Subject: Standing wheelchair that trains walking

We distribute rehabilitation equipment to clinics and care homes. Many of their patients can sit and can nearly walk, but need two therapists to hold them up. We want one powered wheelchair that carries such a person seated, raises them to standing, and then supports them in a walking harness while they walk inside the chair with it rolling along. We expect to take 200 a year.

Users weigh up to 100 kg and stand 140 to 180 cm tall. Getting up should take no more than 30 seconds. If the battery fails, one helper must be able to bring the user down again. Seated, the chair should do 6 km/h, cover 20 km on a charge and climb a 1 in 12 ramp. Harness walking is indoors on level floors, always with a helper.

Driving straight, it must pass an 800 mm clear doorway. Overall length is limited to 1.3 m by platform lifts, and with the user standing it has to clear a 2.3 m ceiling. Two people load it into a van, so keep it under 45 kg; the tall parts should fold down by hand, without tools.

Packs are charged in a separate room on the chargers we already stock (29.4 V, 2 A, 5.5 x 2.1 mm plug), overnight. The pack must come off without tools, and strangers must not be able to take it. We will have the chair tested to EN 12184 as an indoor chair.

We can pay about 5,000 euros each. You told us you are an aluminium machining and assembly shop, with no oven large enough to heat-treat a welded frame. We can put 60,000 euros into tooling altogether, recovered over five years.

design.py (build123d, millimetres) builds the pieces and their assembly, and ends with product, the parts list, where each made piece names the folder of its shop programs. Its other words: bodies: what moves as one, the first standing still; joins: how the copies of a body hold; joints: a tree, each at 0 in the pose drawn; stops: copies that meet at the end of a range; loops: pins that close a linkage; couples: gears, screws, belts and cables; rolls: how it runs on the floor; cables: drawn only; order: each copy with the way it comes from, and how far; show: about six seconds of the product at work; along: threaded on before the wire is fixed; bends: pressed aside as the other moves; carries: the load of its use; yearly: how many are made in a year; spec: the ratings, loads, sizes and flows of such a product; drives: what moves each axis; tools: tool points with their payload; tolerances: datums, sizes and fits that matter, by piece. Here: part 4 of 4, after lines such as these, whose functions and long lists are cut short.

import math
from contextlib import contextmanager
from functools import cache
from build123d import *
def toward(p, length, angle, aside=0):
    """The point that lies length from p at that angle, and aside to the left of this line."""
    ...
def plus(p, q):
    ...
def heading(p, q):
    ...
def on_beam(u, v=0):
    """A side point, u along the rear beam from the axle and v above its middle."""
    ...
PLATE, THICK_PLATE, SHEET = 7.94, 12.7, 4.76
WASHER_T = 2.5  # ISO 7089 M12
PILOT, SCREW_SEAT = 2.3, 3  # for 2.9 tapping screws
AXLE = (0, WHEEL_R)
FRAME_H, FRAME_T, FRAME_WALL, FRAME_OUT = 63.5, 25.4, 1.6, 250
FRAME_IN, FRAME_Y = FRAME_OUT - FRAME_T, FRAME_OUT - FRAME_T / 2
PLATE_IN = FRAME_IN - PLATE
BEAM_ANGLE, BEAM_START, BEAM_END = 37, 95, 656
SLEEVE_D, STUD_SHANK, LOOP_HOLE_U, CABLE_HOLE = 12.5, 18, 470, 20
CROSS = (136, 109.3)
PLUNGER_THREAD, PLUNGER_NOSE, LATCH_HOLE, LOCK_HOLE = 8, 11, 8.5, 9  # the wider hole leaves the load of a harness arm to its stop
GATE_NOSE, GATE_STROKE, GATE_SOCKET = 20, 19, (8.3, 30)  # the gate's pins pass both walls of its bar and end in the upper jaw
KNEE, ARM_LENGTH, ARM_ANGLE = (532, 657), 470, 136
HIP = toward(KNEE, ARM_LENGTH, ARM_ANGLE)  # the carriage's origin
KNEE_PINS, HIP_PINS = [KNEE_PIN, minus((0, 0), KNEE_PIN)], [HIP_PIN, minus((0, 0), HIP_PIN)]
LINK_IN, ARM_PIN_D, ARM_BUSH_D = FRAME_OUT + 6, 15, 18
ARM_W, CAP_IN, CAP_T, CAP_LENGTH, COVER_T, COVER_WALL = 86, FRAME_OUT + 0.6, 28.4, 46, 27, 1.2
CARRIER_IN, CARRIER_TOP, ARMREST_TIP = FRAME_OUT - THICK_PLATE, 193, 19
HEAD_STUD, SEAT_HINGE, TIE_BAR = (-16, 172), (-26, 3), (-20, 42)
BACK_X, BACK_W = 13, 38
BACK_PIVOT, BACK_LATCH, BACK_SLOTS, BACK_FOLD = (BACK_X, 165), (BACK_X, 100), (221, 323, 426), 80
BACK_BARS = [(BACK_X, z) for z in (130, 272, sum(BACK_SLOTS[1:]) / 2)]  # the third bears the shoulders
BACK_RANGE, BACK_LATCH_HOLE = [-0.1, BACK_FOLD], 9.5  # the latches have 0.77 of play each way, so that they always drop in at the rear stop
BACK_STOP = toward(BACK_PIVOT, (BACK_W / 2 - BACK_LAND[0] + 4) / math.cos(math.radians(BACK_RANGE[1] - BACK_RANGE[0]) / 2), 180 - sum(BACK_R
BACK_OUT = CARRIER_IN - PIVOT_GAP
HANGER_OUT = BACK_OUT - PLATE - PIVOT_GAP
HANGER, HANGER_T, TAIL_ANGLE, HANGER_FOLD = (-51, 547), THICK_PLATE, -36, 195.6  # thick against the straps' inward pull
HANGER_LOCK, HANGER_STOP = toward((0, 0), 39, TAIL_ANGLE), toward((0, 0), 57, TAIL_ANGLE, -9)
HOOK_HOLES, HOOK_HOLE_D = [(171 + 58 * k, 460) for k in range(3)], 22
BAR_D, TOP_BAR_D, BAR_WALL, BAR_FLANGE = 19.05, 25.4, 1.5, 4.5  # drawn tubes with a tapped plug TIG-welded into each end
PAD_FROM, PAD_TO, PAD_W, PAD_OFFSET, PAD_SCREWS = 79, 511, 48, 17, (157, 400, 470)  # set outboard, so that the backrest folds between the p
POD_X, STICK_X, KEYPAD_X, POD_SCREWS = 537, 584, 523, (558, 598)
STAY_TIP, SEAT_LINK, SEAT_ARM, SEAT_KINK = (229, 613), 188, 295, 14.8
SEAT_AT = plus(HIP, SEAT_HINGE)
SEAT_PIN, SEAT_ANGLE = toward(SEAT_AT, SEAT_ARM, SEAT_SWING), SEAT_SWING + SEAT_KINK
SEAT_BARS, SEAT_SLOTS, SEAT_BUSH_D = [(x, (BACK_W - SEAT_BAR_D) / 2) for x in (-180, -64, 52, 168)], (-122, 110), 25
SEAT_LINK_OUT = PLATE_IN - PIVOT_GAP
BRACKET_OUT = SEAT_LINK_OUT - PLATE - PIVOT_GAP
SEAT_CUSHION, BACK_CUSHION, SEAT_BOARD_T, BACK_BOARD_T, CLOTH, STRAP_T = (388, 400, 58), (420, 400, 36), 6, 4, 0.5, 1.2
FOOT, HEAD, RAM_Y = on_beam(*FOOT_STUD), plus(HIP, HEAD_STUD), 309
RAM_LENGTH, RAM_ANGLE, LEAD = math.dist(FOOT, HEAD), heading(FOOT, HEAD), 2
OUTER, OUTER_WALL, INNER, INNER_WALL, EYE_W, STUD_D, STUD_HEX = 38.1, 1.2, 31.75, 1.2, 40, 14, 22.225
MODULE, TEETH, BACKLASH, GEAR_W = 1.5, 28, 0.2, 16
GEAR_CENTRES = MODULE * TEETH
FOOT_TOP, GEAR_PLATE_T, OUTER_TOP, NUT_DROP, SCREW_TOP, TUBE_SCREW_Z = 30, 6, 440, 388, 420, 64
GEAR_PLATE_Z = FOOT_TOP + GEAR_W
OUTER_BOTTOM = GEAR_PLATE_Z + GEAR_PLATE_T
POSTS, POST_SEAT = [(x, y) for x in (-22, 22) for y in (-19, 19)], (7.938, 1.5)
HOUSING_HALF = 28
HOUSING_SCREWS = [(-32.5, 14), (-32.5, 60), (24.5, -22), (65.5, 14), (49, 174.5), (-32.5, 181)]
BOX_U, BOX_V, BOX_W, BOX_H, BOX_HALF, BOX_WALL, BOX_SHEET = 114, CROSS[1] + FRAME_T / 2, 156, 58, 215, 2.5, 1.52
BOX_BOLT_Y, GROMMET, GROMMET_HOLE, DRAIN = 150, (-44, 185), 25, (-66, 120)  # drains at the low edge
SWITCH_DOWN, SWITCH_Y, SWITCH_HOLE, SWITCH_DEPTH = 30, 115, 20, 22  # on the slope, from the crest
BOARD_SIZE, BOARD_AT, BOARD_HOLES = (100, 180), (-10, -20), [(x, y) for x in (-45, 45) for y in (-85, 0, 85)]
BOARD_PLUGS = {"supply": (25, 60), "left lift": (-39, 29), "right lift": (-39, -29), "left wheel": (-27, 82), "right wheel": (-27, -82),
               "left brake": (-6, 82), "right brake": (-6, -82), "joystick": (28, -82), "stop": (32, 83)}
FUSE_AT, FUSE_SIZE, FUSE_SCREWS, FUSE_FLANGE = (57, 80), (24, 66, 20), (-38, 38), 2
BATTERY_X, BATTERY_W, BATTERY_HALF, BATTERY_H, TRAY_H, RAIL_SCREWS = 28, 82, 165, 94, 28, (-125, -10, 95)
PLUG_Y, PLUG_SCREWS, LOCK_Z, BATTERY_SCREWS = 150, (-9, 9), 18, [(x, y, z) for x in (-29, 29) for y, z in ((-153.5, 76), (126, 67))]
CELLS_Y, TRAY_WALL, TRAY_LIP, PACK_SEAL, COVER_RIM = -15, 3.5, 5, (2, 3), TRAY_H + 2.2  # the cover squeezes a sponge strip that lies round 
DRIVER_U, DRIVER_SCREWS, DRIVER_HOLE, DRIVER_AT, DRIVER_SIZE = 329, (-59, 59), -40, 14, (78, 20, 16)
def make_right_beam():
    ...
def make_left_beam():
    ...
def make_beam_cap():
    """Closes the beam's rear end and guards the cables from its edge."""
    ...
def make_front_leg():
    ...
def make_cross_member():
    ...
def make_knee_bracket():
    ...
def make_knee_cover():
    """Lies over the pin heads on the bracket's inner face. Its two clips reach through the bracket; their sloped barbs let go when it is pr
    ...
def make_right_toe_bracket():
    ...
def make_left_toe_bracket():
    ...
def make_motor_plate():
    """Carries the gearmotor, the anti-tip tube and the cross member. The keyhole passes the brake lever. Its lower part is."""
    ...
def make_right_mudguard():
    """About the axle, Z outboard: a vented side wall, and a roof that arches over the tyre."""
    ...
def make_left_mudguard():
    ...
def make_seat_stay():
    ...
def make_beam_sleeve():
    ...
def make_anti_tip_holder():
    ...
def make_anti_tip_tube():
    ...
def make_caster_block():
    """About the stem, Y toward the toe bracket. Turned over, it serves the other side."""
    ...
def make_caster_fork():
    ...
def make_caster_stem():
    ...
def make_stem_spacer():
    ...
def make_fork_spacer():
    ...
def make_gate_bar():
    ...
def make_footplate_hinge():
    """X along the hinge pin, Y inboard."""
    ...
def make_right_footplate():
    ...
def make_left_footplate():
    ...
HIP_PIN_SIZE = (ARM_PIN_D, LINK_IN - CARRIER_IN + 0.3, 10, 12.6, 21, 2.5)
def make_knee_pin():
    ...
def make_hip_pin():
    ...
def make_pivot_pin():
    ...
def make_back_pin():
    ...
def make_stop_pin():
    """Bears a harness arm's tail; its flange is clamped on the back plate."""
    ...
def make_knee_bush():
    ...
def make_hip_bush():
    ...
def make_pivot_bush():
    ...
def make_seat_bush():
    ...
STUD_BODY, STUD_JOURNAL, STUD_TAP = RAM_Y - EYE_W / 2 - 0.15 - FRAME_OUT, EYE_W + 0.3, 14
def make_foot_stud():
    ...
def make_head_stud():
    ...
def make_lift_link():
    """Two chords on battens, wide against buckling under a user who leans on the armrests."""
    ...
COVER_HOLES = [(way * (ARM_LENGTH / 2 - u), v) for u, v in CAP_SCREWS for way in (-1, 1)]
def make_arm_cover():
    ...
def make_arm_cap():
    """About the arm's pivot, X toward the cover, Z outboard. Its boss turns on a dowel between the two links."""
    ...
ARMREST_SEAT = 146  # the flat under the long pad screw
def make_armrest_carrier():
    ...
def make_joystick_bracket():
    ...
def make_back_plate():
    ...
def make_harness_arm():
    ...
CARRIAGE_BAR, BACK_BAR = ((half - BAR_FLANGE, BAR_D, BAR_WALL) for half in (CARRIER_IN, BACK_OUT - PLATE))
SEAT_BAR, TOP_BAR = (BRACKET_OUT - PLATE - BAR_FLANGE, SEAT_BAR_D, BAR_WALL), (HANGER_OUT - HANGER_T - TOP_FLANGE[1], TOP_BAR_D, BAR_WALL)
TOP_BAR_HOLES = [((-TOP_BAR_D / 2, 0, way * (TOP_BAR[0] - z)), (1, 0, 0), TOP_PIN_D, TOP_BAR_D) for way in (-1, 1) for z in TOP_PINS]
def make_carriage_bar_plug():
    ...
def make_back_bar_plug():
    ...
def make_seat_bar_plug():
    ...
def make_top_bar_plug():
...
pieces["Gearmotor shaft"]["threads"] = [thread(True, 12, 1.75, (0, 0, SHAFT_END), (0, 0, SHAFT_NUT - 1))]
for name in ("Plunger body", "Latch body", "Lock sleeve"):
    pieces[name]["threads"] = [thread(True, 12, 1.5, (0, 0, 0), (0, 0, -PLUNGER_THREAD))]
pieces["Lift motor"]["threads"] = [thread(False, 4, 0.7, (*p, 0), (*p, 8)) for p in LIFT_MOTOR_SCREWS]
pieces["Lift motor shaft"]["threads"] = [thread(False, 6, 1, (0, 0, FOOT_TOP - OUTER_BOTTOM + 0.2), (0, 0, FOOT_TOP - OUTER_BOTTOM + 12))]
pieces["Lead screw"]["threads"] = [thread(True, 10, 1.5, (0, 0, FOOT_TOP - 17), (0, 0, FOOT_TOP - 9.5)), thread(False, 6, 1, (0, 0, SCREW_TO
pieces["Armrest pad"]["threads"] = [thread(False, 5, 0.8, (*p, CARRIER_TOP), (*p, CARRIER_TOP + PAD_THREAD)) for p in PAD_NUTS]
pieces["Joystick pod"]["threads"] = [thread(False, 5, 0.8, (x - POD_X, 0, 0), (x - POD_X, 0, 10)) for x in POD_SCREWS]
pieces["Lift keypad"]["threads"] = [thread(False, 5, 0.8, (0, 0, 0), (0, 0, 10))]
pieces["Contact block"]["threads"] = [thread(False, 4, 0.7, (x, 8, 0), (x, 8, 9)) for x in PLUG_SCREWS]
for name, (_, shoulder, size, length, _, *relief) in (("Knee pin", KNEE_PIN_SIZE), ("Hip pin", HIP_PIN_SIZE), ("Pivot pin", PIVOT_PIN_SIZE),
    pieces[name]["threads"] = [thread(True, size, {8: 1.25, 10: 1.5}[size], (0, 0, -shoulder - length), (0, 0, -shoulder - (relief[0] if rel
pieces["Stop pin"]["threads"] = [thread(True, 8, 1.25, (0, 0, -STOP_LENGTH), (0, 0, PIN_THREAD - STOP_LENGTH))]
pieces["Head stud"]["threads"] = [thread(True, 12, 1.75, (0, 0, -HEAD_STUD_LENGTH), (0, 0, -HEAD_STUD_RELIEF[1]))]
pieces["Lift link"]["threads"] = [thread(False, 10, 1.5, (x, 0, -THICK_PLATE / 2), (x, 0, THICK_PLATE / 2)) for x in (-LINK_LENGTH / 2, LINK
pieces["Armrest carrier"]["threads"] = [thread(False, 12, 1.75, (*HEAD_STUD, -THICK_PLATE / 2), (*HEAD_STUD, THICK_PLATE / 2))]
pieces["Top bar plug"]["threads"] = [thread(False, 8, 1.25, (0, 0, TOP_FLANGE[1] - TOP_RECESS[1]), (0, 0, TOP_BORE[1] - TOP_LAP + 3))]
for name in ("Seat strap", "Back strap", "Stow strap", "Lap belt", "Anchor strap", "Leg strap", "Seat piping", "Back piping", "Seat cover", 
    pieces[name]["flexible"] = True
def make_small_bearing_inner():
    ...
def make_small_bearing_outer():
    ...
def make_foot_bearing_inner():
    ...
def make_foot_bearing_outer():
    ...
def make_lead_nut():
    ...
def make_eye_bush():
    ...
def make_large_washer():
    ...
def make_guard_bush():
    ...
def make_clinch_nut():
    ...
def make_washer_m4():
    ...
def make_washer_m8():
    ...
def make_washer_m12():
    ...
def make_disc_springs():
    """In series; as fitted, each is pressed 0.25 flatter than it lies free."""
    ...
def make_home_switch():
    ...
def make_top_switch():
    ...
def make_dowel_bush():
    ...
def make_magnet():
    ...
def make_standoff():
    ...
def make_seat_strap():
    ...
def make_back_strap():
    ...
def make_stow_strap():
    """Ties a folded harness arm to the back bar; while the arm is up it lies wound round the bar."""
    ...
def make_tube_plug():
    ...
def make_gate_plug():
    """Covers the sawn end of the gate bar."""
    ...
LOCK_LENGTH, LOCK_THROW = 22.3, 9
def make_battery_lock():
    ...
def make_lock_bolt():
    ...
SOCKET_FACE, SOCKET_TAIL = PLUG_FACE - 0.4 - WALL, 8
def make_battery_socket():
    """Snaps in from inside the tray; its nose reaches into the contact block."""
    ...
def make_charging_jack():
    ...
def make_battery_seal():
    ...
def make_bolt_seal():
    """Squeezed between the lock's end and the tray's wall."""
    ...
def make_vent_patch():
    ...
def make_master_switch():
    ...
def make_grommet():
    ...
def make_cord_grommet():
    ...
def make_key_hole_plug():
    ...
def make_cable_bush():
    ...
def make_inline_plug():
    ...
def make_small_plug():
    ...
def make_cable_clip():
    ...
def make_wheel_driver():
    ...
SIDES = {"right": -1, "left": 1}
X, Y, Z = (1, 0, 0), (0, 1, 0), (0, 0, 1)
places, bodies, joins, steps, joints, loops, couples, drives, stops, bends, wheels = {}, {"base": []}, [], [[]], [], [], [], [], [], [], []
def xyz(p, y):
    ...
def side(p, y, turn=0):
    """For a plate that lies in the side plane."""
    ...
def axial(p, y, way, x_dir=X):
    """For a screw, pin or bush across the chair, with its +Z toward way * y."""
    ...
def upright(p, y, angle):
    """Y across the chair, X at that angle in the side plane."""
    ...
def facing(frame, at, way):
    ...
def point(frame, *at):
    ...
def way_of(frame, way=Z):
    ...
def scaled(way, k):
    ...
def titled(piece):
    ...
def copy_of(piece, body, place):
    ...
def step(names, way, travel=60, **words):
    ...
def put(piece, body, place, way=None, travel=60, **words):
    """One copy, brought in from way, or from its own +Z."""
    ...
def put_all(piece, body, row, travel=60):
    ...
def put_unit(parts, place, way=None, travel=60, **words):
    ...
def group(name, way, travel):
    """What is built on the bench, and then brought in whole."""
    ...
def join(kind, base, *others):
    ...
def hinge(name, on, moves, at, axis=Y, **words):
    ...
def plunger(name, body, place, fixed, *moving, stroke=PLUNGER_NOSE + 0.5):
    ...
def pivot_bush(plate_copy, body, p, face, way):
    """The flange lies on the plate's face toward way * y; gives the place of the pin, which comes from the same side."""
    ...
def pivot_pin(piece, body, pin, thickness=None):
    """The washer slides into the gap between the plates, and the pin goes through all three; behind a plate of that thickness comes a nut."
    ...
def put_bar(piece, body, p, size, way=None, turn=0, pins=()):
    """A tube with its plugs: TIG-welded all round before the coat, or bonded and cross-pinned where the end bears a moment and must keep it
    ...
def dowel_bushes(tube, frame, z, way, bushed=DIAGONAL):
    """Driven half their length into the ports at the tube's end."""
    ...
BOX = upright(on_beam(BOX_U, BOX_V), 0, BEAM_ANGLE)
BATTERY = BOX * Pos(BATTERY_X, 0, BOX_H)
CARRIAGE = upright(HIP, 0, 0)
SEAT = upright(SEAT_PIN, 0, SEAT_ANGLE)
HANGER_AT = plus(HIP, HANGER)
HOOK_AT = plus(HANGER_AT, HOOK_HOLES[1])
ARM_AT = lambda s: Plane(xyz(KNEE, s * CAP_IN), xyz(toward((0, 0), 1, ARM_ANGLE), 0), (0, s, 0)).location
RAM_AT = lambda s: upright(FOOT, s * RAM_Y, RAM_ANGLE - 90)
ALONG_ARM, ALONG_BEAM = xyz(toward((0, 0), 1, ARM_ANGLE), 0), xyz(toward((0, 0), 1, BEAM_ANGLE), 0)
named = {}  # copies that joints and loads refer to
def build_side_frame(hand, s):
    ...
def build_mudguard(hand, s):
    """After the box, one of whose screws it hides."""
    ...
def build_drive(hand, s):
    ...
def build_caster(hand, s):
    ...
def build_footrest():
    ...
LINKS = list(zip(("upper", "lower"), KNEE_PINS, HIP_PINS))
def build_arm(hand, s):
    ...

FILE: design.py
def build_carriage():
    at = lambda p: plus(HIP, p)
    with group("carriage", ALONG_ARM, 120):
        put_bar("Carriage bar", "carriage", SEAT_AT, CARRIAGE_BAR)
        for hand, s in SIDES.items():
            with group(f"{hand} seat bracket", (0, s, 0), 60):
                bracket = put("Seat bracket", "seat", side(SEAT_PIN, s * (BRACKET_OUT - PLATE / 2), SEAT_ANGLE))
                join("press", bracket, put("Seat bush", "seat", axial(SEAT_AT, s * BRACKET_OUT, s)))
        bars = [toward(SEAT_PIN, x, SEAT_ANGLE, v) for x, v in SEAT_BARS]
        for p in bars:
            put_bar("Seat bar", "seat", p, SEAT_BAR, way_of(SEAT))
        for hand, s in SIDES.items():
            put_all("Bar screw", "seat", [axial(p, s * BRACKET_OUT, s) for p in bars])
            with group(f"{hand} carrier", (0, s, 0), 40):
                named[hand, "carrier"] = carrier = put("Armrest carrier", "carriage", side(HIP, s * (FRAME_OUT - THICK_PLATE / 2)))
                named[hand, "back stop"] = put("Short dowel", "carriage", axial(at(BACK_STOP), s * FRAME_OUT, -s))
                join("press", carrier, *put_all("Hip bush", "carriage", [axial(at(p), s * FRAME_OUT, s) for p in HIP_PINS]), named[hand, "back stop"])
            put("Bar screw", "carriage", axial(SEAT_AT, s * FRAME_OUT, s))
        put_bar("Carriage bar", "carriage", at(TIE_BAR), CARRIAGE_BAR, (-1, 0, 0))
        for s in SIDES.values():
            put("Bar screw", "carriage", axial(at(TIE_BAR), s * FRAME_OUT, s))
    hinge("seat", "carriage", "seat", xyz(SEAT_AT, 0))
    for hand, s in SIDES.items():
        arm, link, frame = f"{hand} arm", f"{hand} seat link", ARM_AT(s)
        for level, _, rear in LINKS:
            put("Hip pin", f"{hand} {level} link", axial(at(rear), s * (LINK_IN - HIP_PIN_SIZE[1]), -s))
        put("Arm cap", arm, frame * Pos(ARM_LENGTH, 0, 0) * Rot(0, 0, 180), ALONG_ARM, 110)
        put_all("Short tapping screw", arm, [frame * Pos(ARM_LENGTH / 2 + u, v, (CAP_T + COVER_T) / 2) for u, v in COVER_HOLES])
        join("press", named[hand, "carrier"], put("Short dowel", "carriage", axial(HIP, s * (CARRIER_IN + 22), -s), travel=25))
        put("Washer M12", "carriage", axial(HEAD, s * FRAME_OUT, s))
        put("Head stud", "carriage", axial(HEAD, s * (FRAME_OUT + WASHER_T), s))
        with group(link, (0, 0, -1), 80):
            pin = pivot_bush(put("Seat link", link, side(STAY_TIP, s * (SEAT_LINK_OUT - PLATE / 2), heading(STAY_TIP, SEAT_PIN))), link, SEAT_PIN, s * SEAT_LINK_OUT, s)
        for body, place in ((link, named[hand, "stay pin"]), ("seat", pin)):
            pivot_pin("Pivot pin", body, place, PLATE)
        hinge(link, "base", link, xyz(STAY_TIP, s * PLATE_IN))
        loops.append({"between": [link, "seat"], "at": xyz(SEAT_PIN, s * BRACKET_OUT), "axis": Y})


def build_cushion(name, size, body, frame, straps):
    """The cover is sewn inside out and turned; board and foam go in through its zip."""
    with group(f"{name} cushion", way_of(frame), 80):
        board = put(f"{name} board", body, inside := frame * Pos(0, 0, CLOTH))
        foam = join("glue", board, put(f"{name} foam", body, inside))
        cover = put(f"{name} cover", body, frame, in_place="opened")
        named[name] = [board, foam, cover, join("sew", cover, put("Zip", body, frame * Pos(ZIP_X, 0, 0), in_place="opened"))]
        for s in SIDES.values():
            end = lambda out: frame * side((0, 0), s * (size[1] / 2 + out))
            panel = join("sew", cover, put(f"{name} gusset", body, end(-CLOTH / 2), (0, s, 0)))
            join("sew", panel, put(f"{name} piping", body, end(PIPING_D / 2 - 0.04), (0, s, 0)))
    for place in straps:
        join("sew", cover, put(f"{name} strap", body, place, in_place="threaded"))  # closes on itself by hook and loop, so the cushion comes off


def build_backrest():
    at, pins, arms, tips = lambda p: plus(HIP, p), [], [], []
    with group("backrest", X, 120):
        put_bar("Back bar", "backrest", at(BACK_BARS[0]), BACK_BAR)
        for hand, s in SIDES.items():
            with group(f"{hand} back plate", (0, s, 0), 40):
                named[hand, "back"] = back = put("Back plate", "backrest", side(HIP, s * (BACK_OUT - PLATE / 2)))
                pins.append((pivot_bush(back, "backrest", at(BACK_PIVOT), s * (BACK_OUT - PLATE), -s), pivot_bush(back, "backrest", HANGER_AT, s * BACK_OUT, s)))
                tips.append(put("Stop pin", "backrest", axial(stop := plus(HANGER_AT, HANGER_STOP), s * (BACK_OUT - PLATE), -s)))
                put("Nut M8", "backrest", axial(stop, s * BACK_OUT, s), travel=15)
        named["back bar"], _ = (put_bar("Back bar", "backrest", at(p), BACK_BAR) for p in BACK_BARS[1:])
        for s in SIDES.values():
            put_all("Bar screw", "backrest", [axial(at(p), s * BACK_OUT, s) for p in BACK_BARS])
    for (hand, s), (pin, _) in zip(SIDES.items(), pins):
        pivot_pin("Back pin", "carriage", pin, THICK_PLATE)
        named[hand, "latch"] = plunger(f"{hand} back latch", "backrest", axial(at(BACK_LATCH), s * (BACK_OUT - PLATE), -s, Z), "Latch body", "Latch pin")
        arms.append(put("Harness arm", "harness arms", side(HANGER_AT, s * HANGER_Y), xyz(toward((0, 0), 1, TAIL_ANGLE + 90), 0)))
    put_bar("Top bar", "harness arms", HANGER_AT, TOP_BAR, (-1, 0, 0), heading((0, 0), HOOK_HOLES[1]) - 90, TOP_BAR_HOLES)  # the pins lie on the bar's neutral axis
    for (hand, s), (_, pin) in zip(SIDES.items(), pins):
        pivot_pin("Back pin", "harness arms", pin)
        join("tie", named["back bar"], put("Stow strap", "backrest", axial(at(BACK_BARS[1]), s * (HANGER_OUT - HANGER_T - 0.2), -s), in_place="wound"))
        named[hand, "lock"] = plunger(f"{hand} arm lock", "backrest", axial(plus(HANGER_AT, HANGER_LOCK), s * BACK_OUT, s, Z), "Lock sleeve", "Lock pin", "Lock bail")
    flip = lambda s: Rot(90 - 90 * s, 0, 0)
    build_cushion("Back", BACK_CUSHION, "backrest", CARRIAGE * Pos(BACK_X + BAR_D / 2, 0, 320) * Rot(0, 90, 0), [CARRIAGE * Pos(BACK_X, s * (BACK_OUT - PLATE / 2), z) * flip(s) for s in SIDES.values() for z in BACK_SLOTS])
    build_cushion("Seat", SEAT_CUSHION, "seat", SEAT * Pos(9, 0, BACK_W / 2), [SEAT * Pos(x, s * (BRACKET_OUT - PLATE / 2), 0) * Rot(0, -90, 0) * flip(s) for s in SIDES.values() for x in SEAT_SLOTS])
    pulled = lambda what: {f"{hand} {what}": PLUNGER_NOSE + 0.5 for hand in SIDES}
    # backrest and harness arms are latched when up; folded, the backrest lies on its stop and the arms are strapped to the back bar
    hinge("backrest", "carriage", "backrest", xyz(at(BACK_PIVOT), 0), range=BACK_RANGE, holds_by=[named["right", "latch"], named["right", "carrier"]], after=pulled("back latch") | pulled("arm lock") | {"harness arms": HANGER_FOLD})
    hinge("harness arms", "backrest", "harness arms", xyz(HANGER_AT, 0), (0, -1, 0), range=[0, HANGER_FOLD], holds_by=[named["right", "lock"], arms[0]], after=pulled("arm lock"))
    stops.extend([{"joint": "backrest", "at": end, "between": [named["right", "back"], named["right", "back stop"]]} for end in BACK_RANGE])
    stops.extend([{"joint": "harness arms", "at": 0, "between": [arms[0], tips[0]]}, {"joint": "harness arms", "at": HANGER_FOLD, "between": [arms[0], named["back bar"]]}])
    named["arms"] = arms


def build_actuator(hand, s):
    case, ram, screw, rotor, foot = f"{hand} actuator", f"{hand} ram", f"{hand} lead screw", f"{hand} lift motor", RAM_AT(s)
    head, at, up = foot * Pos(0, 0, RAM_LENGTH), lambda *p: foot * Pos(*p), way_of(foot)
    down, nut, motor, mesh = scaled(up, -1), foot * Pos(0, 0, RAM_LENGTH - NUT_DROP), foot * Pos(GEAR_CENTRES, 0, 0), Rot(0, 0, 180 / TEETH)
    with group(case, (0, s, 0), 50):
        gear_plate = put("Gear plate", case, at(0, 0, GEAR_PLATE_Z))
        join("press", gear_plate, put_unit([("Small bearing outer", case), ("Small bearing inner", screw)], at(0, 0, GEAR_PLATE_Z), down)[0])
        stator, shaft = step([copy_of("Lift motor", case, motor * Pos(0, 0, OUTER_BOTTOM)), copy_of("Lift motor shaft", rotor, motor * Pos(0, 0, OUTER_BOTTOM) * mesh)], up)
        put_all("Lift motor screw", case, [at(*p, GEAR_PLATE_Z) * Rot(180, 0, 0) for p in GEAR_PLATE_MOTOR_SCREWS])
        spindle, follower = step([copy_of("Lead screw", screw, foot), copy_of("Lead nut", ram, nut)], up, 70)
        join("press", spindle, put("Gear key", screw, at(0, 0, FOOT_TOP), way_of(foot, X), 8))
        wheel = put("Screw gear", screw, at(0, 0, FOOT_TOP), down)
        pinion = put("Motor gear", rotor, motor * Pos(0, 0, FOOT_TOP) * mesh, down)
        put("Large washer", rotor, end := motor * Pos(0, 0, FOOT_TOP) * Rot(180, 0, 0))
        put("End screw", rotor, end * Pos(0, 0, 1.6))
        race = put_unit([("Foot bearing outer", case), ("Foot bearing inner", screw)], at(0, 0, FOOT_TOP - 10), down)[0]
        put("Thin nut M10", screw, at(0, 0, FOOT_TOP - 10) * Rot(180, 0, 0))
        with group(f"{hand} foot", down, 60):
            block = put("Foot block", case, foot)
            join("press", block, *(put("Eye bush", case, foot * Rot(turn, 0, 0)) for turn in (-90, 90)))
            put_all("Gear post", case, [at(*p, FOOT_TOP - POST_SEAT[1]) for p in POSTS])
        join("glue", block, race)  # it slides in with retaining compound, so that no press force goes through its balls
        put_all("Post screw", case, [at(*p, OUTER_BOTTOM) for p in POSTS])
        carrier = put("Nut carrier", ram, nut, travel=80)
        join("press", carrier, put("Magnet", ram, facing(nut, MAGNET_HOLE[0], X) * Pos(0, 0, -MAGNET_HOLE[3])))
        put("Large washer", screw, at(0, 0, SCREW_TOP))  # stops the carrier 5 past the top of its range
        put("End screw", screw, at(0, 0, SCREW_TOP + 1.6))
        inner = put("Inner tube", ram, head, travel=80)
        join("press", inner, *put_all("Ram pin", ram, [facing(nut, (-16, y, z), X) for y, z in NUT_PINS]))
        with group(f"{hand} outer tube", up, 720):
            outer = put("Outer tube", case, foot)
            for switch, z, way in (("Home switch", HOME_Z, down), ("Top switch", TOP_Z, up)):
                join("glue", outer, put(switch, case, at(OUTER / 2 - OUTER_WALL, LIMIT_Y, z) * Rot(90, 0, 0) * Rot(0, -90, 0), way))
        for way in (-1, 1):
            put("Tube screw", case, facing(foot, (0, way * OUTER / 2, TUBE_SCREW_Z), (0, way, 0)))
        join("glue", outer, put("Guide collar", case, at(0, 0, OUTER_TOP), travel=330))
        put("Head block", ram, head)
        join("press", inner, put("Ram pin", ram, facing(head, (-16, 0, HEAD_PIN_Z), X)))
        halves = [put("Actuator housing", case, foot, Y)]
        for piece, angle in (("Cord grommet", CABLE_EXIT), ("Key hole plug", KEY_EXIT)):
            put(piece, case, facing(foot, corner_at(0, angle), corner_way(angle)), (0, -1, 0))
        halves += [put("Actuator lid", case, foot, (0, -1, 0))]
        put_all("Tapping screw", case, [facing(foot, (x, -SCREW_SEAT, z), (0, -1, 0)) for x, z in HOUSING_SCREWS])
    for body, p in (("base", FOOT), ("carriage", HEAD)):
        put("Large washer", body, end := axial(p, s * (FRAME_OUT + STUD_BODY + STUD_JOURNAL), s))
        put("End screw", body, end * Pos(0, 0, 1.6))
    join("snap", halves[s < 0], put("Pivot plug", case, axial(FOOT, s * (RAM_Y + HOUSING_HALF), s)))
    hinge(case, "base", case, xyz(FOOT, s * RAM_Y))
    joints.append({"name": ram, "type": "slide", "on": case, "moves": ram, "at": point(foot, 0, 0, OUTER_TOP), "axis": up, "range": RAM_RANGE})
    hinge(screw, case, screw, point(foot, 0, 0, FOOT_TOP), up)
    hinge(rotor, case, rotor, point(motor, 0, 0, OUTER_BOTTOM), up)
    loops.append({"between": [ram, "carriage"], "at": xyz(HEAD, s * RAM_Y), "axis": Y})
    couples.extend([{"follows": screw, "drive": ram, "ratio": -360 / LEAD, "between": [spindle, follower], "unit": True}, {"follows": rotor, "drive": screw, "ratio": -1, "between": [pinion, wheel]}])
    drives.append({"joint": ram, "by": [stator, shaft], "rated": 1500, "peak": 2500, "speed": 15})


def build_controls():
    under = lambda x, y, z: CARRIAGE * Pos(x, y, z) * Rot(180, 0, 0)
    for hand, s in SIDES.items():
        y = s * (FRAME_OUT - THICK_PLATE / 2)
        named[hand, "pad"] = put("Armrest pad", "carriage", CARRIAGE * Pos(0, y + s * PAD_OFFSET, 0))
        put("Pad screw", "carriage", under(PAD_SCREWS[0], y, ARMREST_SEAT))
        if hand == "right":
            put("Joystick bracket", "carriage", CARRIAGE * Pos(0, y, POD_BASE - PLATE / 2), (0, 0, -1))
            step([copy_of("Joystick pod", "carriage", CARRIAGE * Pos(POD_X, y, POD_BASE)), copy_of("Joystick", "stick", stick := CARRIAGE * Pos(STICK_X, y, POD_BASE + STICK_BASE))], Z)
            put("Lift keypad", "carriage", CARRIAGE * Pos(KEYPAD_X, y, POD_BASE))
            put_all("Pod screw", "carriage", [under(x, y, POD_BASE - PLATE) for x in (KEYPAD_X, *POD_SCREWS)])
            # the stick stays nowhere but in the middle: the spring inside the unit centres it
            joints.append({"name": "stick", "type": "ball", "on": "carriage", "moves": "stick", "at": point(stick, 0, 0, 0), "axis": Z, "range": [-20, 20], "holds_by": ["Joystick pod-1", "Joystick-1"]})
        put_all("Bracket screw", "carriage", [under(x, y, POD_BASE - PLATE * (hand == "right")) for x in PAD_SCREWS[1:]])


def build_electronics():
    at, up, flip = lambda *p: BOX * Pos(*p), way_of(BOX), Rot(180, 0, 0)
    put_all("Beam sleeve", "base", [at(CROSS[0] - BOX_U, s * BOX_BOLT_Y, FRAME_WALL - FRAME_T) for s in SIDES.values()])
    with group("box base", up, 40):
        base = put("Box base", "base", BOX)
        for s in SIDES.values():
            join("press", base, *put_all("Clinch nut", "base", [BOX * place * Pos(0, 0, -BOX_WALL - BOX_SHEET) * flip for place in end_screws(s)], 10))
        join("press", base, *put_all("Standoff", "base", [at(*plus(BOARD_AT, p), 0) for p in BOARD_HOLES]))
        join("press", base, *put_all("Grommet", "base", [at(GROMMET[0], s * GROMMET[1], 0) for s in SIDES.values()]))  # squeezed in, and held by their grooves
        put("Control board", "base", at(*BOARD_AT, 8))
        put_all("Box screw", "base", [at(*plus(BOARD_AT, p), 9.6) for p in BOARD_HOLES])
        put("Fuse block", "base", at(*FUSE_AT, BOX_SHEET))
        put_all("Short tapping screw", "base", [at(*plus(FUSE_AT, (0, y)), BOX_SHEET + FUSE_FLANGE) for y in FUSE_SCREWS])
    put_all("Box bolt", "base", [at(CROSS[0] - BOX_U, s * BOX_BOLT_Y, BOX_SHEET) for s in SIDES.values()])
    put_all("Nut M5", "base", [at(CROSS[0] - BOX_U, s * BOX_BOLT_Y, -FRAME_T) * flip for s in SIDES.values()], 15)
    with group("box lid", up, 70):
        lid = put("Box lid", "base", BOX)
        put_all("Rail spacer", "base", [BATTERY * Pos(0, y, 0) for y in RAIL_SCREWS])
        put("Battery rail", "base", BATTERY * Pos(0, 0, RAIL_H - RAIL_T / 2))
        put_all("Rail screw", "base", [BATTERY * Pos(0, y, RAIL_H) for y in RAIL_SCREWS])
        put_all("Washer M4", "base", washers := [BATTERY * Pos(0, y, -BOX_WALL) * flip for y in RAIL_SCREWS])
        put_all("Nut M4", "base", [washer * Pos(0, 0, 0.8) for washer in washers])
        named["contacts"] = put("Contact block", "base", BATTERY * Pos(0, PLUG_Y, 0))
        put_all("Tube screw", "base", [BATTERY * Pos(x, PLUG_Y + 8, -BOX_WALL) * flip for x in PLUG_SCREWS])
        join("snap", lid, put("Master switch", "base", BOX * SWITCH_AT))
    for hand, s in SIDES.items():
        put_all("Box screw", "base", [BOX * place for place in end_screws(s)], 12)
        top = upright(on_beam(DRIVER_U, FRAME_H / 2), s * FRAME_Y, BEAM_ANGLE)
        join("glue", named[hand, "beam"], put("Wheel driver", "base", top * Pos(DRIVER_AT, 0, 0)))  # on thermal tape: the beam is its heat sink
        put("Driver cover", "base", top)
        put_all("Short tapping screw", "base", [top * Pos(x, 0, SCREW_SEAT) for x in DRIVER_SCREWS])


def fit_battery():
    flip, keyhole = Rot(180, 0, 0), facing(BATTERY, TRAY_HOLES[0][0], (-1, 0, 0))
    with group("battery", (0, -1, 0), 330):
        tray = put("Battery tray", "battery", BATTERY)
        join("glue", tray, put("Vent patch", "battery", BATTERY * Pos(*VENT_HOLE[0][:2], TRAY_FLOOR)), put("Bolt seal", "battery", keyhole, way_of(BATTERY)), put("Battery seal", "battery", BATTERY))
        join("snap", tray, *put_all("Battery socket", "battery", [facing(BATTERY, (x, SOCKET_FACE, POLE_Z), (0, -1, 0)) for x in POLES], 20))
        join("snap", tray, put("Charging jack", "battery", facing(BATTERY, JACK_HOLE[0], (0, 0, -1))))
        liner = join("glue", tray, put("Tray liner", "battery", floor := BATTERY * Pos(0, CELLS_Y, TRAY_FLOOR), travel=80))
        join("glue", liner, put("Battery cells", "battery", floor * Pos(0, 0, LINER_SIZE[2])))  # on double-sided foam tape
        put("Battery cover", "battery", BATTERY, travel=80)
        put_all("Tapping screw", "battery", [BATTERY * Pos(*p) * flip * Pos(0, 0, SCREW_SEAT) for p in BATTERY_SCREWS], 90)
    lock, bolt = put_unit([("Battery lock", "battery"), ("Lock bolt", "lock bolt")], keyhole)
    join("snap", tray, lock)
    joints.append({"name": "battery", "type": "slide", "on": "base", "moves": "battery", "at": point(BATTERY, 0, 0, RAIL_H), "axis": (0, -1, 0), "range": [0, 2 * BATTERY_HALF],
                   "comes_out": True, "holds_by": [bolt, named["contacts"]], "after": {"lock bolt": LOCK_THROW}})
    joints.append({"name": "lock bolt", "type": "slide", "on": "battery", "moves": "lock bolt", "at": point(keyhole, 0, 0, -LOCK_LENGTH), "axis": way_of(keyhole), "range": [0, LOCK_THROW], "holds_by": [lock, bolt]})


def hang_harness():
    """Each hook is fed through its hole and swung down; the rings go in through the gates. The lap belt is looped through the carriers' slots."""
    eyes = [Pos(*xyz(HOOK_AT, s * HANGER_Y)) * Rot(0, 0, 90) for s in SIDES.values()]
    bend = HOOK_TOP - HOOK_HALF
    hooks = [put_unit([("Snap hook", "harness"), ("Hook gate", "harness")], eye, turn={"at": point(eye, 0, 0, bend), "axis": X, "angle": 90}, path=[[0, sum(HOOK_MOUTH) / 2 - bend, 0], [0, 0, -60]])[0] for eye in eyes]
    rings = [copy_of("Harness ring", "harness", Pos(*xyz(HOOK_AT, s * HANGER_Y))) for s in SIDES.values()]
    step([harness := copy_of("Harness", "harness", Pos(*xyz(HOOK_AT, 0))), *rings], X, path=[[0, 0, 24], [0, 24, 0], [500, 0, 0]])
    legs = [put("Leg strap", "harness", Pos(*xyz(plus(HOOK_AT, (TRUNK_X, 0)), 0)) * Rot(0, 0, turn), in_place="threaded") for turn in (0, 180)]
    for hand, s in SIDES.items():
        join("tie", named[hand, "carrier"], put("Anchor strap", "carriage", CARRIAGE * Pos(0, s * (CARRIER_IN + THICK_PLATE / 2), 0), in_place="wound"))
    belt = put("Lap belt", "carriage", CARRIAGE, in_place="threaded")
    buckle = put("Belt buckle", "carriage", CARRIAGE, X)
    bends.extend([leg, other] for leg in legs for other in (belt, buckle, *named["Seat"]))  # the rising seat lifts the leg straps
    joins.extend([hook, eye, "linked"] for hook, eye in zip(hooks, rings))
    hinge("harness swing", "harness arms", "harness", xyz(plus(HOOK_AT, (0, HOOK_TOP)), 0), slack=True)  # soft webbing, hooks and rings swing here as one body


cross_member = put("Cross member", "base", CROSS_AT := side(on_beam(*CROSS), 0, BEAM_ANGLE))
for s in SIDES.values():
    dowel_bushes(cross_member, CROSS_AT, s * PLATE_IN, -s, range(4))
for hand, s in SIDES.items():
    build_side_frame(hand, s)
build_electronics()
for build in (build_mudguard, build_drive, build_caster):
    for hand, s in SIDES.items():
        build(hand, s)
build_footrest()
for hand, s in SIDES.items():
    build_arm(hand, s)

build_carriage()
build_backrest()
for hand, s in SIDES.items():
    build_actuator(hand, s)
build_controls()
fit_battery()
hang_harness()


def cable(d, *corners):
    """A cable through corners (body, frame, x, y, z), bent at each to about four diameters."""
    at, through = [Vector(point(frame, *p)) for _, frame, *p in corners], []
    legs = [b - a for a, b in zip(at, at[1:])]
    want = [0, *(4 * d * math.tan(math.radians(a.get_angle(b)) / 2) for a, b in zip(legs, legs[1:])), 0]
    fits = [min(1, leg.length / (want[k] + want[k + 1] + 1e-9)) for k, leg in enumerate(legs)]
    reach = [0, *(w * min(a, b) for w, a, b in zip(want[1:], fits, fits[1:])), 0]
    for k, leg in enumerate(legs):
        way = leg.normalized()
        ends = [(corners[k][0], at[k] + way * reach[k]), (corners[k + 1][0], at[k + 1] - way * reach[k + 1])]
        through += [[body, list(p), list(way)] for body, p in ends[:1 + (leg.length - reach[k] - reach[k + 1] > 1)]]
    return {"d": d, "finish": "black rubber", "through": through}


def on(body, frame, *points):
    return [(body, frame, *p) for p in points]


def from_board(plug, height):
    x, y = plus(BOARD_AT, BOARD_PLUGS[plug])
    return on("base", BOX, (x, y, 10), (x, y, height))


def into_beam(s, du, dy, height, lanes, v):
    """Down through the grommet beside the others, over the motor plate and into the beam's open end."""
    x, y, u = GROMMET[0] + du, s * (GROMMET[1] + dy), BOX_U + GROMMET[0] + du
    return on("base", BOX, (x, y, height), (x, y, dy / 2 - 20)) + on("base", BEAM, (u, s * (FRAME_Y + lanes[0]), 64 + lanes[0] / 2), (u, s * (FRAME_Y + lanes[1]), v))


def up_to_driver(s, lane, row):
    """Two rows of leads lie in the beam's upper channel, and rise one behind the other through its bush."""
    u, y, top = DRIVER_U + DRIVER_HOLE - 3 * row, s * (FRAME_Y + lane), FRAME_H / 2 + 9.5 + 4 * row
    return on("base", BEAM, (u - 0.5, y, ROWS[row]), (u + 6.5, y, top), (DRIVER_U + DRIVER_AT - DRIVER_SIZE[0] / 2, y, top))


def plugged(d, before, after, piece="Inline plug"):
    """Two cables that meet in a plug, halfway between the last corner of one and the first of the other."""
    body, start, end = before[-1][0], Vector(point(*before[-1][1:])), Vector(point(*after[0][1:]))
    plug = Plane((start + end) / 2, z_dir=end - start).location
    put(piece, body, plug, (0, math.copysign(1, start.Y), 0))
    return [cable(d, *before, (body, plug, 0, 0, -20)), cable(d, (body, plug, 0, 0, 20), *after)]


def side_cables(hand, s):
    case, foot, y, (x0, y0) = f"{hand} actuator", RAM_AT(s), s * FRAME_Y, FUSE_AT
    turn, wall, out = (GROMMET[0] + 3.6, s * 150), OUTER / 2 - OUTER_WALL - FLAT_LEAD / 2, LIMIT_LEAD_HOLE[0][2]
    feed = [(x0 + 2, y0 - FUSE_SIZE[1] / 2, 12), (x0 + 2, turn[1], 12), (*turn, 24)] if s < 0 else [(x0 - FUSE_SIZE[0] / 2, y0 + 10, 12), (0, y0 + 10, 12), (*turn, 24)]
    from_motor = lambda lane, row: on("base", BEAM, (38, s * (FRAME_Y + lane + 4), ROWS[row]), (72, s * (FRAME_Y + lane + 4), ROWS[row]), (92, s * (FRAME_Y + lane), ROWS[row])) + up_to_driver(s, lane, row)
    # the lift's plug hangs on a short lead under the actuator and swings with it; the loop from the beam takes up the swing
    loop = on("base", BEAM, (LOOP_HOLE_U - 3, y + s * 1.8, -CHANNEL), (LOOP_HOLE_U + 17, y + s * 1.8, -54), (LOOP_HOLE_U - 46, y + s * 8, -102))
    pigtail = on(case, foot, (-64, 0, -144), corner_at(47, CABLE_EXIT), corner_at(-16, CABLE_EXIT), (63, 21, 36), (63, 21, 122), (55.5, 13.5, 148))
    past_switch = on("base", BOX, (-24, SWITCH_Y, 36)) * (s > 0)
    return [*(cable(POWER_LEAD, *on("base", BOX, *(Vector(p) + (0, 0, 2 * k) for p in feed)), *into_beam(s, 3.6, 2 * k, 24 + 2 * k, [1.8 * k - 3.6] * 2, ROWS[0]), *up_to_driver(s, 1.8 * k - 3.6, 0)) for k in (-1, 1)),
            cable(4, *from_board(f"{hand} wheel", 36), *past_switch, *into_beam(s, 7.2, 0, 36, (-3.6, -3.6), ROWS[1]), *up_to_driver(s, -3.6, 1)),
            cable(3.4, *from_board(f"{hand} brake", 41), *into_beam(s, 1.5, -7, 41, (0, 0), 0)[:2], *on("base", BEAM, (40, s * 150, 60), (19, s * 150, 29))),
            *(cable(POWER_LEAD, *from_motor(lane, row)) for lane, row in ((1.8, 0), (5.4, 0), (3.8, 1))), cable(3.4, *from_motor(0.2, 1)),
            *plugged(6, from_board(f"{hand} lift", 38) + on("base", BOX, (-63, s * SWITCH_Y, 35)) + into_beam(s, -1.2, 0, 40, (-7, 1.8), -CHANNEL) + loop + pigtail[:1], pigtail[1:]),
            *(cable(FLAT_LEAD, *on(case, foot, (wall, LIMIT_Y, z - k * LIMIT_SIZE[1] / 2), *((x, LIMIT_Y, out + k / 2) for x in (wall, 32)), (63, 21, 158 + k / 2), (62, 20, 126))) for k, z in ((-1, HOME_Z), (1, TOP_Z)))]


def armrest_cable(d, piece, start, lane, level, k, rear, drop):
    """From the beam's lower channel through the knee and the right arm, to a plug behind the carriage and on to the joystick. k is its place beside the other."""
    arm, y, out, pod_y = ARM_AT(-1), -FRAME_Y, -FRAME_OUT - 4, THICK_PLATE / 2 - FRAME_OUT
    cap = [(-20, CAP_T + 4), (24, CAP_T + 4), (38, CAP_T - 6.4)]
    in_beam = on("base", BEAM, (495, y - lane, -CHANNEL), (525, y - lane, level), (565, y, level), (607 - k / 2, y, level), (640 - k / 2, y, k), (688, y, k), (715 - k, y - 52, 20 + k))
    in_arm = on("right arm", arm, *((x, k, z) for x, z in cap), *((ARM_LENGTH - x, k, z) for x, z in cap[::-1]))
    loop = on("carriage", CARRIAGE, (rear, -284, 35), (rear, out, 146 - drop), (60 + drop / 2, out, 146 - drop), (100 + drop / 2, out, CARRIER_TOP - 5 - drop), (480, out, CARRIER_TOP - 5 - drop))
    to_pod = on("carriage", CARRIAGE, (513, pod_y - 15.5, CARRIER_TOP - 2 - drop), (POD_X + 2, pod_y - 15.5, CARRIER_TOP + 7 - drop))
    return plugged(d, start + in_beam + in_arm + loop[:1], loop[1:] + to_pod, piece)


def armrest_cables():
    join("glue", named["right", "carrier"], *put_all("Cable clip", "carriage", [axial(plus(HIP, (x, CARRIER_TOP - 5)), -FRAME_OUT, -1) for x in (140, 330)]))
    coil = on("base", BOX, (FUSE_AT[0] - 8, FUSE_AT[1] - FUSE_SIZE[1] / 2, 16), (FUSE_AT[0] - 8, -120, 16), (GROMMET[0] - 4.4, -120, 16))
    return [*armrest_cable(5, "Inline plug", from_board("joystick", 30) + on("base", BOX, (-40, -130, 30)) + into_beam(-1, -6.9, 0, 30, (-6, -4), -CHANNEL), -4, -26.5, -1.7, -56, 5),
            *armrest_cable(3, "Small plug", coil + into_beam(-1, -4.4, -5.4, 16, (-10.5, -8.3), -CHANNEL), -8.3, -21.5, 2.7, -72, 0)]


def box_cables():
    (x0, y0), top = FUSE_AT, BOX_SHEET + FUSE_SIZE[2]
    inlet, cells_end = plus(BOARD_AT, BOARD_PLUGS["supply"]), CELLS_Y + 133
    return [*(cable(MAIN_LEAD, *on("battery", BATTERY, (x, cells_end, POLE_Z), (x, SOCKET_FACE - SOCKET_TAIL, POLE_Z))) for x in POLES),
            *(cable(MAIN_LEAD, *on("base", BOX, *((BATTERY_X + 2.2 * k, PLUG_Y - 3 + 1.7 * k, z) for z in (BOX_H - 4, 14)), (x0 - 2 + 3.5 * k, y0 + FUSE_SIZE[1] / 2, 14))) for k in (-1, 1)),
            *(cable(POWER_LEAD, *on("base", BOX, *((inlet[0] + k, inlet[1], z) for z in (10, 44 - k)), *((x0 - k, y0 - 20, z) for z in (44 - k, top)))) for k in (-2.85, 2.85)),
            cable(3, *on("battery", BATTERY, *((*JACK_HOLE[0][:2], z) for z in (RAIL_H + 12, 39.5)), (12, cells_end, 39.5))),
            cable(3, *from_board("stop", 30), *on("base", BOX, (x0 - 24, y0 + 14, 30), (x0 - FUSE_SIZE[0] / 2, y0 + 14, 30))),
            cable(3, *on("base", BOX * SWITCH_AT, (9, -4, 3 - SWITCH_DEPTH)), *on("base", BOX, (5, y0 + 21, 30), (x0 - FUSE_SIZE[0] / 2, y0 + 21, 30)))]


BEAM, CHANNEL, ROWS = upright(AXLE, 0, BEAM_ANGLE), 23.5, (21, 24.4)  # cables run above and below the beam's screw ports
MAIN_LEAD, POWER_LEAD = 5.2, 3.4  # single cores of 6 and 2.5 mm2; the thinner leads of a run are the cores of one cable. Terminals are not drawn
FLAT_LEAD = 0.4  # the limit switches' leads are stuck to the tube's wall, and spliced to the lift cable's signal cores
# Rails: 24 V from the battery (25.2 V, 15.6 Ah; 30 A rated, 60 A peak) by two sockets, the contact block and two 6 mm2 leads to the fuse block, with its
#   50 A breaker and 80 A relay. From there two 2.5 mm2 leads go through a 30 A breaker to each wheel driver, and through one of 25 A to the control board;
#   a tripped breaker stays open until the chair is switched off. On the board 24 V, 16 A behind a 23 A plug and a 20 A fuse for the lift bridges,
#   24 V, 0.5 A for the joystick, and 5 V, 1 A from its converter for controller, gates and Hall sensors. Neither pole touches the frame.
#   Control rail: 24 V from ahead of the main relay, through a 2 A fuse and a 3 mm cable, for the stop loop, the main relay's coil and both brakes.
#   Charging: 29.4 V, 2 A by the jack under the pack and the pack's 3 A fuse, off the chair only.
# Wheel motors: a wheel driver each (15 A, 30 A peak), by three 2.5 mm2 phase leads and a 3.4 mm cable for the Hall sensors. A 4 mm cable (7 x 0.14 mm2) brings
#   speed, current limit and run from the board, and returns current, speed and ready. Unless both home switches are on, a gate sets the limit to 3.5 A,
#   4.7 N m a wheel, under half of what tips a hanging user backward. The controller then allows 0.5 m/s forward and 0.25 back, too slow for a dead stop to tip him.
# Brakes (0.28 A each) and the switches of their release levers: a 3.4 mm cable each from the board, where one transistor releases both.
#   If a driver isn't ready, a lever is thrown or a plug is off, gates stop both drivers and close both brakes; the controller keeps that fault until it is switched off.
# Lift motors (3 A each under a 100 kg user, 4.5 A rated, held to 7.5 A): two half bridges each on the board, by the 6 mm cable (2 x 1 and 6 x 0.14 mm2), which
#   also carries both Hall channels and both limit switches. The controller counts the rams from home, keeps them level and ends their travel;
#   the top switch also cuts its ram's way up by a gate. It doesn't lift while it drives, or with a brake lever thrown.
# Joystick: serial line and supply by the 5 mm cable through the right beam and arm; the lift keypad plugs into the joystick.
# Stop: the master switch and the joystick's on/off key lie in series in the stop loop, each by a 3 mm cable, and work without the controller. Either cuts the
#   lift bridges and the drivers' run line at once, so that the wheels ramp down into the battery. About a second later the board's stop relay drops: one contact
#   breaks the brakes' supply, which the motors can't feed, and the other the main relay's coil. The lead screws (3.3 degrees of lead) hold by themselves.
cables = [*box_cables(), *side_cables("right", -1), *side_cables("left", 1), *armrest_cables(),
          cable(3, *on("carriage", CARRIAGE, *((x, THICK_PLATE / 2 - FRAME_OUT, POD_BASE + 24) for x in (KEYPAD_X + 7, POD_X))))]


def copies(name, piece):
    return [place * piece for place in places[name]]


if __name__ == "__main__":
    assembly = Compound(children=[
        *copies("Right beam", make_right_beam()),  # Right beam
        *copies("Left beam", make_left_beam()),  # Left beam
        *copies("Front leg", make_front_leg()),  # Front leg
        *copies("Cross member", make_cross_member()),  # Cross member
        *copies("Carriage bar", make_carriage_bar()),  # Carriage bar
        *copies("Back bar", make_back_bar()),  # Back bar
        *copies("Top bar", make_top_bar()),  # Top bar
        *copies("Seat bar", make_seat_bar()),  # Seat bar
        *copies("Carriage bar plug", make_carriage_bar_plug()),  # Carriage bar plug
        *copies("Back bar plug", make_back_bar_plug()),  # Back bar plug
        *copies("Seat bar plug", make_seat_bar_plug()),  # Seat bar plug
        *copies("Top bar plug", make_top_bar_plug()),  # Top bar plug
        *copies("Right toe bracket", make_right_toe_bracket()),  # Right toe bracket
        *copies("Left toe bracket", make_left_toe_bracket()),  # Left toe bracket
        *copies("Motor plate", make_motor_plate()),  # Motor plate
        *copies("Seat stay", make_seat_stay()),  # Seat stay
        *copies("Caster block", make_caster_block()),  # Caster block
        *copies("Gate bar", make_gate_bar()),  # Gate bar
        *copies("Footplate hinge", make_footplate_hinge()),  # Footplate hinge
        *copies("Armrest carrier", make_armrest_carrier()),  # Armrest carrier
        *copies("Joystick bracket", make_joystick_bracket()),  # Joystick bracket
        *copies("Seat bracket", make_seat_bracket()),  # Seat bracket
        *copies("Seat link", make_seat_link()),  # Seat link
        *copies("Knee bracket", make_knee_bracket()),  # Knee bracket
        *copies("Back plate", make_back_plate()),  # Back plate
        *copies("Harness arm", make_harness_arm()),  # Harness arm
        *copies("Beam sleeve", make_beam_sleeve()),  # Beam sleeve
        *copies("Anti tip holder", make_anti_tip_holder()),  # Anti tip holder
        *copies("Stem spacer", make_stem_spacer()),  # Stem spacer
        *copies("Fork spacer", make_fork_spacer()),  # Fork spacer
        *copies("Lift link", make_lift_link()),  # Lift link
        *copies("Foot block", make_foot_block()),  # Foot block
        *copies("Gear plate", make_gear_plate()),  # Gear plate
        *copies("Gear post", make_gear_post()),  # Gear post
        *copies("Head block", make_head_block()),  # Head block
        *copies("Arm cover", make_arm_cover()),  # Arm cover
        *copies("Outer tube", make_outer_tube()),  # Outer tube
        *copies("Inner tube", make_inner_tube()),  # Inner tube
        *copies("Battery rail", make_battery_rail()),  # Battery rail
        *copies("Rail spacer", make_rail_spacer()),  # Rail spacer
        *copies("Box base", make_box_base()),  # Box base
        *copies("Box lid", make_box_lid()),  # Box lid
        *copies("Right mudguard", make_right_mudguard()),  # Right mudguard
        *copies("Left mudguard", make_left_mudguard()),  # Left mudguard
        *copies("Caster fork", make_caster_fork()),  # Caster fork
        *copies("Foot stud", make_foot_stud()),  # Foot stud
        *copies("Head stud", make_head_stud()),  # Head stud, thread lock
        *copies("Screw gear", make_screw_gear()),  # Screw gear
        *copies("Anti tip tube", make_anti_tip_tube()),  # Anti tip tube
        *copies("Knee pin", make_knee_pin()),  # Knee pin, thread lock
        *copies("Hip pin", make_hip_pin()),  # Hip pin, thread lock
        *copies("Pivot pin", make_pivot_pin()),  # Pivot pin
        *copies("Back pin", make_back_pin()),  # Back pin, thread lock
        *copies("Stop pin", make_stop_pin()),  # Stop pin
        *copies("Caster stem", make_caster_stem()),  # Caster stem
        *copies("Knee bush", make_knee_bush()),  # Knee bush
        *copies("Hip bush", make_hip_bush()),  # Hip bush
        *copies("Pivot bush", make_pivot_bush()),  # Pivot bush
        *copies("Seat bush", make_seat_bush()),  # Seat bush
        *copies("Nut carrier", make_nut_carrier()),  # Nut carrier
        *copies("Motor gear", make_motor_gear()),  # Motor gear
        *copies("Right footplate", make_right_footplate()),  # Right footplate
        *copies("Left footplate", make_left_footplate()),  # Left footplate
        *copies("Arm cap", make_arm_cap()),  # Arm cap
        *copies("Actuator housing", make_actuator_housing()),  # Actuator housing
        *copies("Actuator lid", make_actuator_lid()),  # Actuator lid
        *copies("Battery tray", make_battery_tray()),  # Battery tray
        *copies("Battery cover", make_battery_cover()),  # Battery cover
        *copies("Tray liner", make_tray_liner()),  # Tray liner
        *copies("Driver cover", make_driver_cover()),  # Driver cover
        *copies("Guide collar", make_guide_collar()),  # Guide collar
        *copies("Pivot plug", make_pivot_plug()),  # Pivot plug
        *copies("Beam cap", make_beam_cap()),  # Beam cap
        *copies("Knee cover", make_knee_cover()),  # Knee cover
        *copies("Seat board", make_seat_board()),  # Seat board
        *copies("Back board", make_back_board()),  # Back board
        *copies("Seat foam", make_seat_foam()),  # Seat foam
        *copies("Back foam", make_back_foam()),  # Back foam
        *copies("Seat cover", make_seat_cover()),  # Seat cover
        *copies("Back cover", make_back_cover()),  # Back cover
        *copies("Seat gusset", make_seat_gusset()),  # Seat gusset
        *copies("Back gusset", make_back_gusset()),  # Back gusset
        *copies("Control board", make_control_board()),  # Control board
        *copies("Gearmotor", make_gearmotor()),  # Gearmotor
        *copies("Brake cover", make_brake_cover()),  # Brake cover
        *copies("Brake lever", make_brake_lever()),  # Brake lever
        *copies("Gearmotor shaft", make_gearmotor_shaft()),  # Gearmotor shaft
        *copies("Drive rim", make_drive_rim()),  # Drive rim
        *copies("Drive tyre", make_drive_tyre()),  # Drive tyre
        *copies("Hub cap", make_hub_cap()),  # Hub cap
        *copies("Caster rim", make_caster_rim()),  # Caster rim
        *copies("Caster tyre", make_caster_tyre()),  # Caster tyre
        *copies("Caster axle", make_caster_axle()),  # Caster axle
        *copies("Roller fork", make_roller_fork()),  # Roller fork
        *copies("Anti tip roller", make_anti_tip_roller()),  # Anti tip roller
        *copies("Tube plug", make_tube_plug()),  # Tube plug
        *copies("Gate plug", make_gate_plug()),  # Gate plug
        *copies("Reflector", make_reflector()),  # Reflector
        *copies("Plunger body", make_plunger_body()),  # Plunger body
        *copies("Plunger pin", make_plunger_pin()),  # Plunger pin
        *copies("Latch body", make_latch_body()),  # Latch body
        *copies("Latch pin", make_latch_pin()),  # Latch pin
        *copies("Lock sleeve", make_lock_sleeve()),  # Lock sleeve
        *copies("Lock pin", make_lock_pin()),  # Lock pin
        *copies("Lock bail", make_lock_bail()),  # Lock bail
        *copies("Guard bush", make_guard_bush()),  # Guard bush
        *copies("Dowel bush", make_dowel_bush()),  # Dowel bush
        *copies("Lift motor", make_lift_motor()),  # Lift motor
        *copies("Lift motor shaft", make_lift_motor_shaft()),  # Lift motor shaft
        *copies("Lead screw", make_lead_screw()),  # Lead screw
        *copies("Lead nut", make_lead_nut()),  # Lead nut
        *copies("Gear key", make_gear_key()),  # Gear key
        *copies("Inline plug", make_inline_plug()),  # Inline plug
        *copies("Small plug", make_small_plug()),  # Small plug
        *copies("Cable clip", make_cable_clip()),  # Cable clip
        *copies("Eye bush", make_eye_bush()),  # Eye bush
        *copies("Large washer", make_large_washer()),  # Large washer
        *copies("Disc springs", make_disc_springs()),  # Disc springs
        *copies("Home switch", make_home_switch()),  # Home switch
        *copies("Top switch", make_top_switch()),  # Top switch
        *copies("Armrest pad", make_armrest_pad()),  # Armrest pad
        *copies("Joystick pod", make_joystick_pod()),  # Joystick pod
        *copies("Joystick", make_joystick()),  # Joystick
        *copies("Lift keypad", make_lift_keypad()),  # Lift keypad
        *copies("Seat strap", make_seat_strap()),  # Seat strap
        *copies("Back strap", make_back_strap()),  # Back strap
        *copies("Seat piping", make_seat_piping()),  # Seat piping
        *copies("Back piping", make_back_piping()),  # Back piping
        *copies("Zip", make_zip()),  # Zip
        *copies("Stow strap", make_stow_strap()),  # Stow strap
        *copies("Lap belt", make_lap_belt()),  # Lap belt
        *copies("Anchor strap", make_anchor_strap()),  # Anchor strap
        *copies("Belt buckle", make_belt_buckle()),  # Belt buckle
        *copies("Snap hook", make_snap_hook()),  # Snap hook
        *copies("Hook gate", make_hook_gate()),  # Hook gate
        *copies("Harness ring", make_harness_ring()),  # Harness ring
        *copies("Harness", make_harness()),  # Harness
        *copies("Leg strap", make_leg_strap()),  # Leg strap
        *copies("Battery cells", make_battery_cells()),  # Battery cells
        *copies("Contact block", make_contact_block()),  # Contact block
        *copies("Battery socket", make_battery_socket()),  # Battery socket
        *copies("Battery lock", make_battery_lock()),  # Battery lock
        *copies("Lock bolt", make_lock_bolt()),  # Lock bolt
        *copies("Charging jack", make_charging_jack()),  # Charging jack
        *copies("Master switch", make_master_switch()),  # Master switch
        *copies("Fuse block", make_fuse_block()),  # Fuse block
        *copies("Grommet", make_grommet()),  # Grommet
        *copies("Battery seal", make_battery_seal()),  # Battery seal
        *copies("Bolt seal", make_bolt_seal()),  # Bolt seal
        *copies("Vent patch", make_vent_patch()),  # Vent patch
        *copies("Key hole plug", make_key_hole_plug()),  # Key hole plug
        *copies("Cord grommet", make_cord_grommet()),  # Cord grommet
        *copies("Cable bush", make_cable_bush()),  # Cable bush
        *copies("Wheel driver", make_wheel_driver()),  # Wheel driver
        *copies("Small bearing inner", make_small_bearing_inner()),  # Small bearing inner

        *copies("Small bearing outer", make_small_bearing_outer()),  # Small bearing outer
        *copies("Foot bearing inner", make_foot_bearing_inner()),  # Foot bearing inner
        *copies("Foot bearing outer", make_foot_bearing_outer()),  # Foot bearing outer
        *copies("Magnet", make_magnet()),  # Magnet
        *copies("Standoff", make_standoff()),  # Standoff
        *copies("Clinch nut", make_clinch_nut()),  # Clinch nut
        *copies("Washer M4", make_washer_m4()),  # Washer M4
        *copies("Washer M8", make_washer_m8()),  # Washer M8
        *copies("Washer M12", make_washer_m12()),  # Washer M12
        *copies("Frame screw", standard(FASTENERS["Frame screw"])),  # Frame screw, thread lock
        *copies("Plate screw", standard(FASTENERS["Plate screw"])),  # Plate screw, thread lock
        *copies("Motor screw", standard(FASTENERS["Motor screw"])),  # Motor screw, thread lock
        *copies("Pod screw", standard(FASTENERS["Pod screw"])),  # Pod screw
        *copies("Bracket screw", standard(FASTENERS["Bracket screw"])),  # Bracket screw, thread lock
        *copies("Pad screw", standard(FASTENERS["Pad screw"])),  # Pad screw, thread lock
        *copies("Box bolt", standard(FASTENERS["Box bolt"])),  # Box bolt
        *copies("Rail screw", standard(FASTENERS["Rail screw"])),  # Rail screw
        *copies("Beam bolt", standard(FASTENERS["Beam bolt"])),  # Beam bolt, thread lock
        *copies("Guard bolt", standard(FASTENERS["Guard bolt"])),  # Guard bolt, thread lock
        *copies("End screw", standard(FASTENERS["End screw"])),  # End screw, thread lock
        *copies("Bar screw", standard(FASTENERS["Bar screw"])),  # Bar screw, thread lock
        *copies("Block screw", standard(FASTENERS["Block screw"])),  # Block screw, thread lock
        *copies("Axle bolt", standard(FASTENERS["Axle bolt"])),  # Axle bolt
        *copies("Post screw", standard(FASTENERS["Post screw"])),  # Post screw, thread lock
        *copies("Lift motor screw", standard(FASTENERS["Lift motor screw"])),  # Lift motor screw, thread lock
        *copies("Tube screw", standard(FASTENERS["Tube screw"])),  # Tube screw
        *copies("Box screw", standard(FASTENERS["Box screw"])),  # Box screw
        *copies("Short tapping screw", standard(FASTENERS["Short tapping screw"])),  # Short tapping screw
        *copies("Tapping screw", standard(FASTENERS["Tapping screw"])),  # Tapping screw
        *copies("Nut M4", standard(FASTENERS["Nut M4"])),  # Nut M4
        *copies("Nut M5", standard(FASTENERS["Nut M5"])),  # Nut M5
        *copies("Nut M8", standard(FASTENERS["Nut M8"])),  # Nut M8
        *copies("Nut M12", standard(FASTENERS["Nut M12"])),  # Nut M12
        *copies("Thin nut M10", standard(FASTENERS["Thin nut M10"])),  # Thin nut M10, thread lock
        *copies("Thin nut M12", standard(FASTENERS["Thin nut M12"])),  # Thin nut M12, thread lock
        *copies("Knee dowel", standard(FASTENERS["Knee dowel"])),  # Knee dowel
        *copies("Short dowel", standard(FASTENERS["Short dowel"])),  # Short dowel
        *copies("Hinge dowel", standard(FASTENERS["Hinge dowel"])),  # Hinge dowel
        *copies("Footplate pin", standard(FASTENERS["Footplate pin"])),  # Footplate pin
        *copies("Ram pin", standard(FASTENERS["Ram pin"])),  # Ram pin
        *copies("Roller pin", standard(FASTENERS["Roller pin"])),  # Roller pin
        *copies("Block dowel", standard(FASTENERS["Block dowel"])),  # Block dowel
        *copies("Top bar pin", standard(FASTENERS["Top bar pin"])),  # Top bar pin
    ])

product = {
    "name": "Powered standing wheelchair and gait trainer",
    "yearly": 200,
    "pieces": {titled(name): piece for name, piece in pieces.items()},
    "bodies": bodies, "joins": joins, "joints": joints, "loops": loops, "couples": couples, "stops": stops, "bends": bends, "drives": drives, "cables": cables, "order": steps[0],
    "rolls": {"along": X, "wheels": wheels},
    "tools": [{"on": "Harness-1", "at": xyz(plus(HOOK_AT, (0, -700)), 0), "payload_kg": 100}],
    "carries": [{"on": named["arms"], "newtons": 1000}],
    "tolerances": {"together": [["Top bar", "Top bar plug"], ["Caster block", "Right toe bracket"], ["Caster block", "Left toe bracket"]]},  # the casters' dowel holes are reamed with the stems held plumb
    "spec": {"grams": 38000, "volts": 24, "watts": 110, "run_hours": 3.3,
             "loads": [{"on": named["Seat"][0], "newtons": 1000, "way": way_of(SEAT, (0, 0, -1))}]},  # the seated user, square to the seat
    "show": [{"move": {"right ram": RAM_RANGE[0], "left ram": RAM_RANGE[0]}, "seconds": 1.8}, {"move": {"right ram": 0, "left ram": 0}, "seconds": 1.8},
             {"move": {"right footplate": 90, "left footplate": 90, "right gate pin": GATE_STROKE}, "seconds": 0.6}, {"move": {"gate": 180, "stick.tilt": 15}, "seconds": 0.7},
             {"move": {"roll": 500}, "seconds": 1.5}],
}
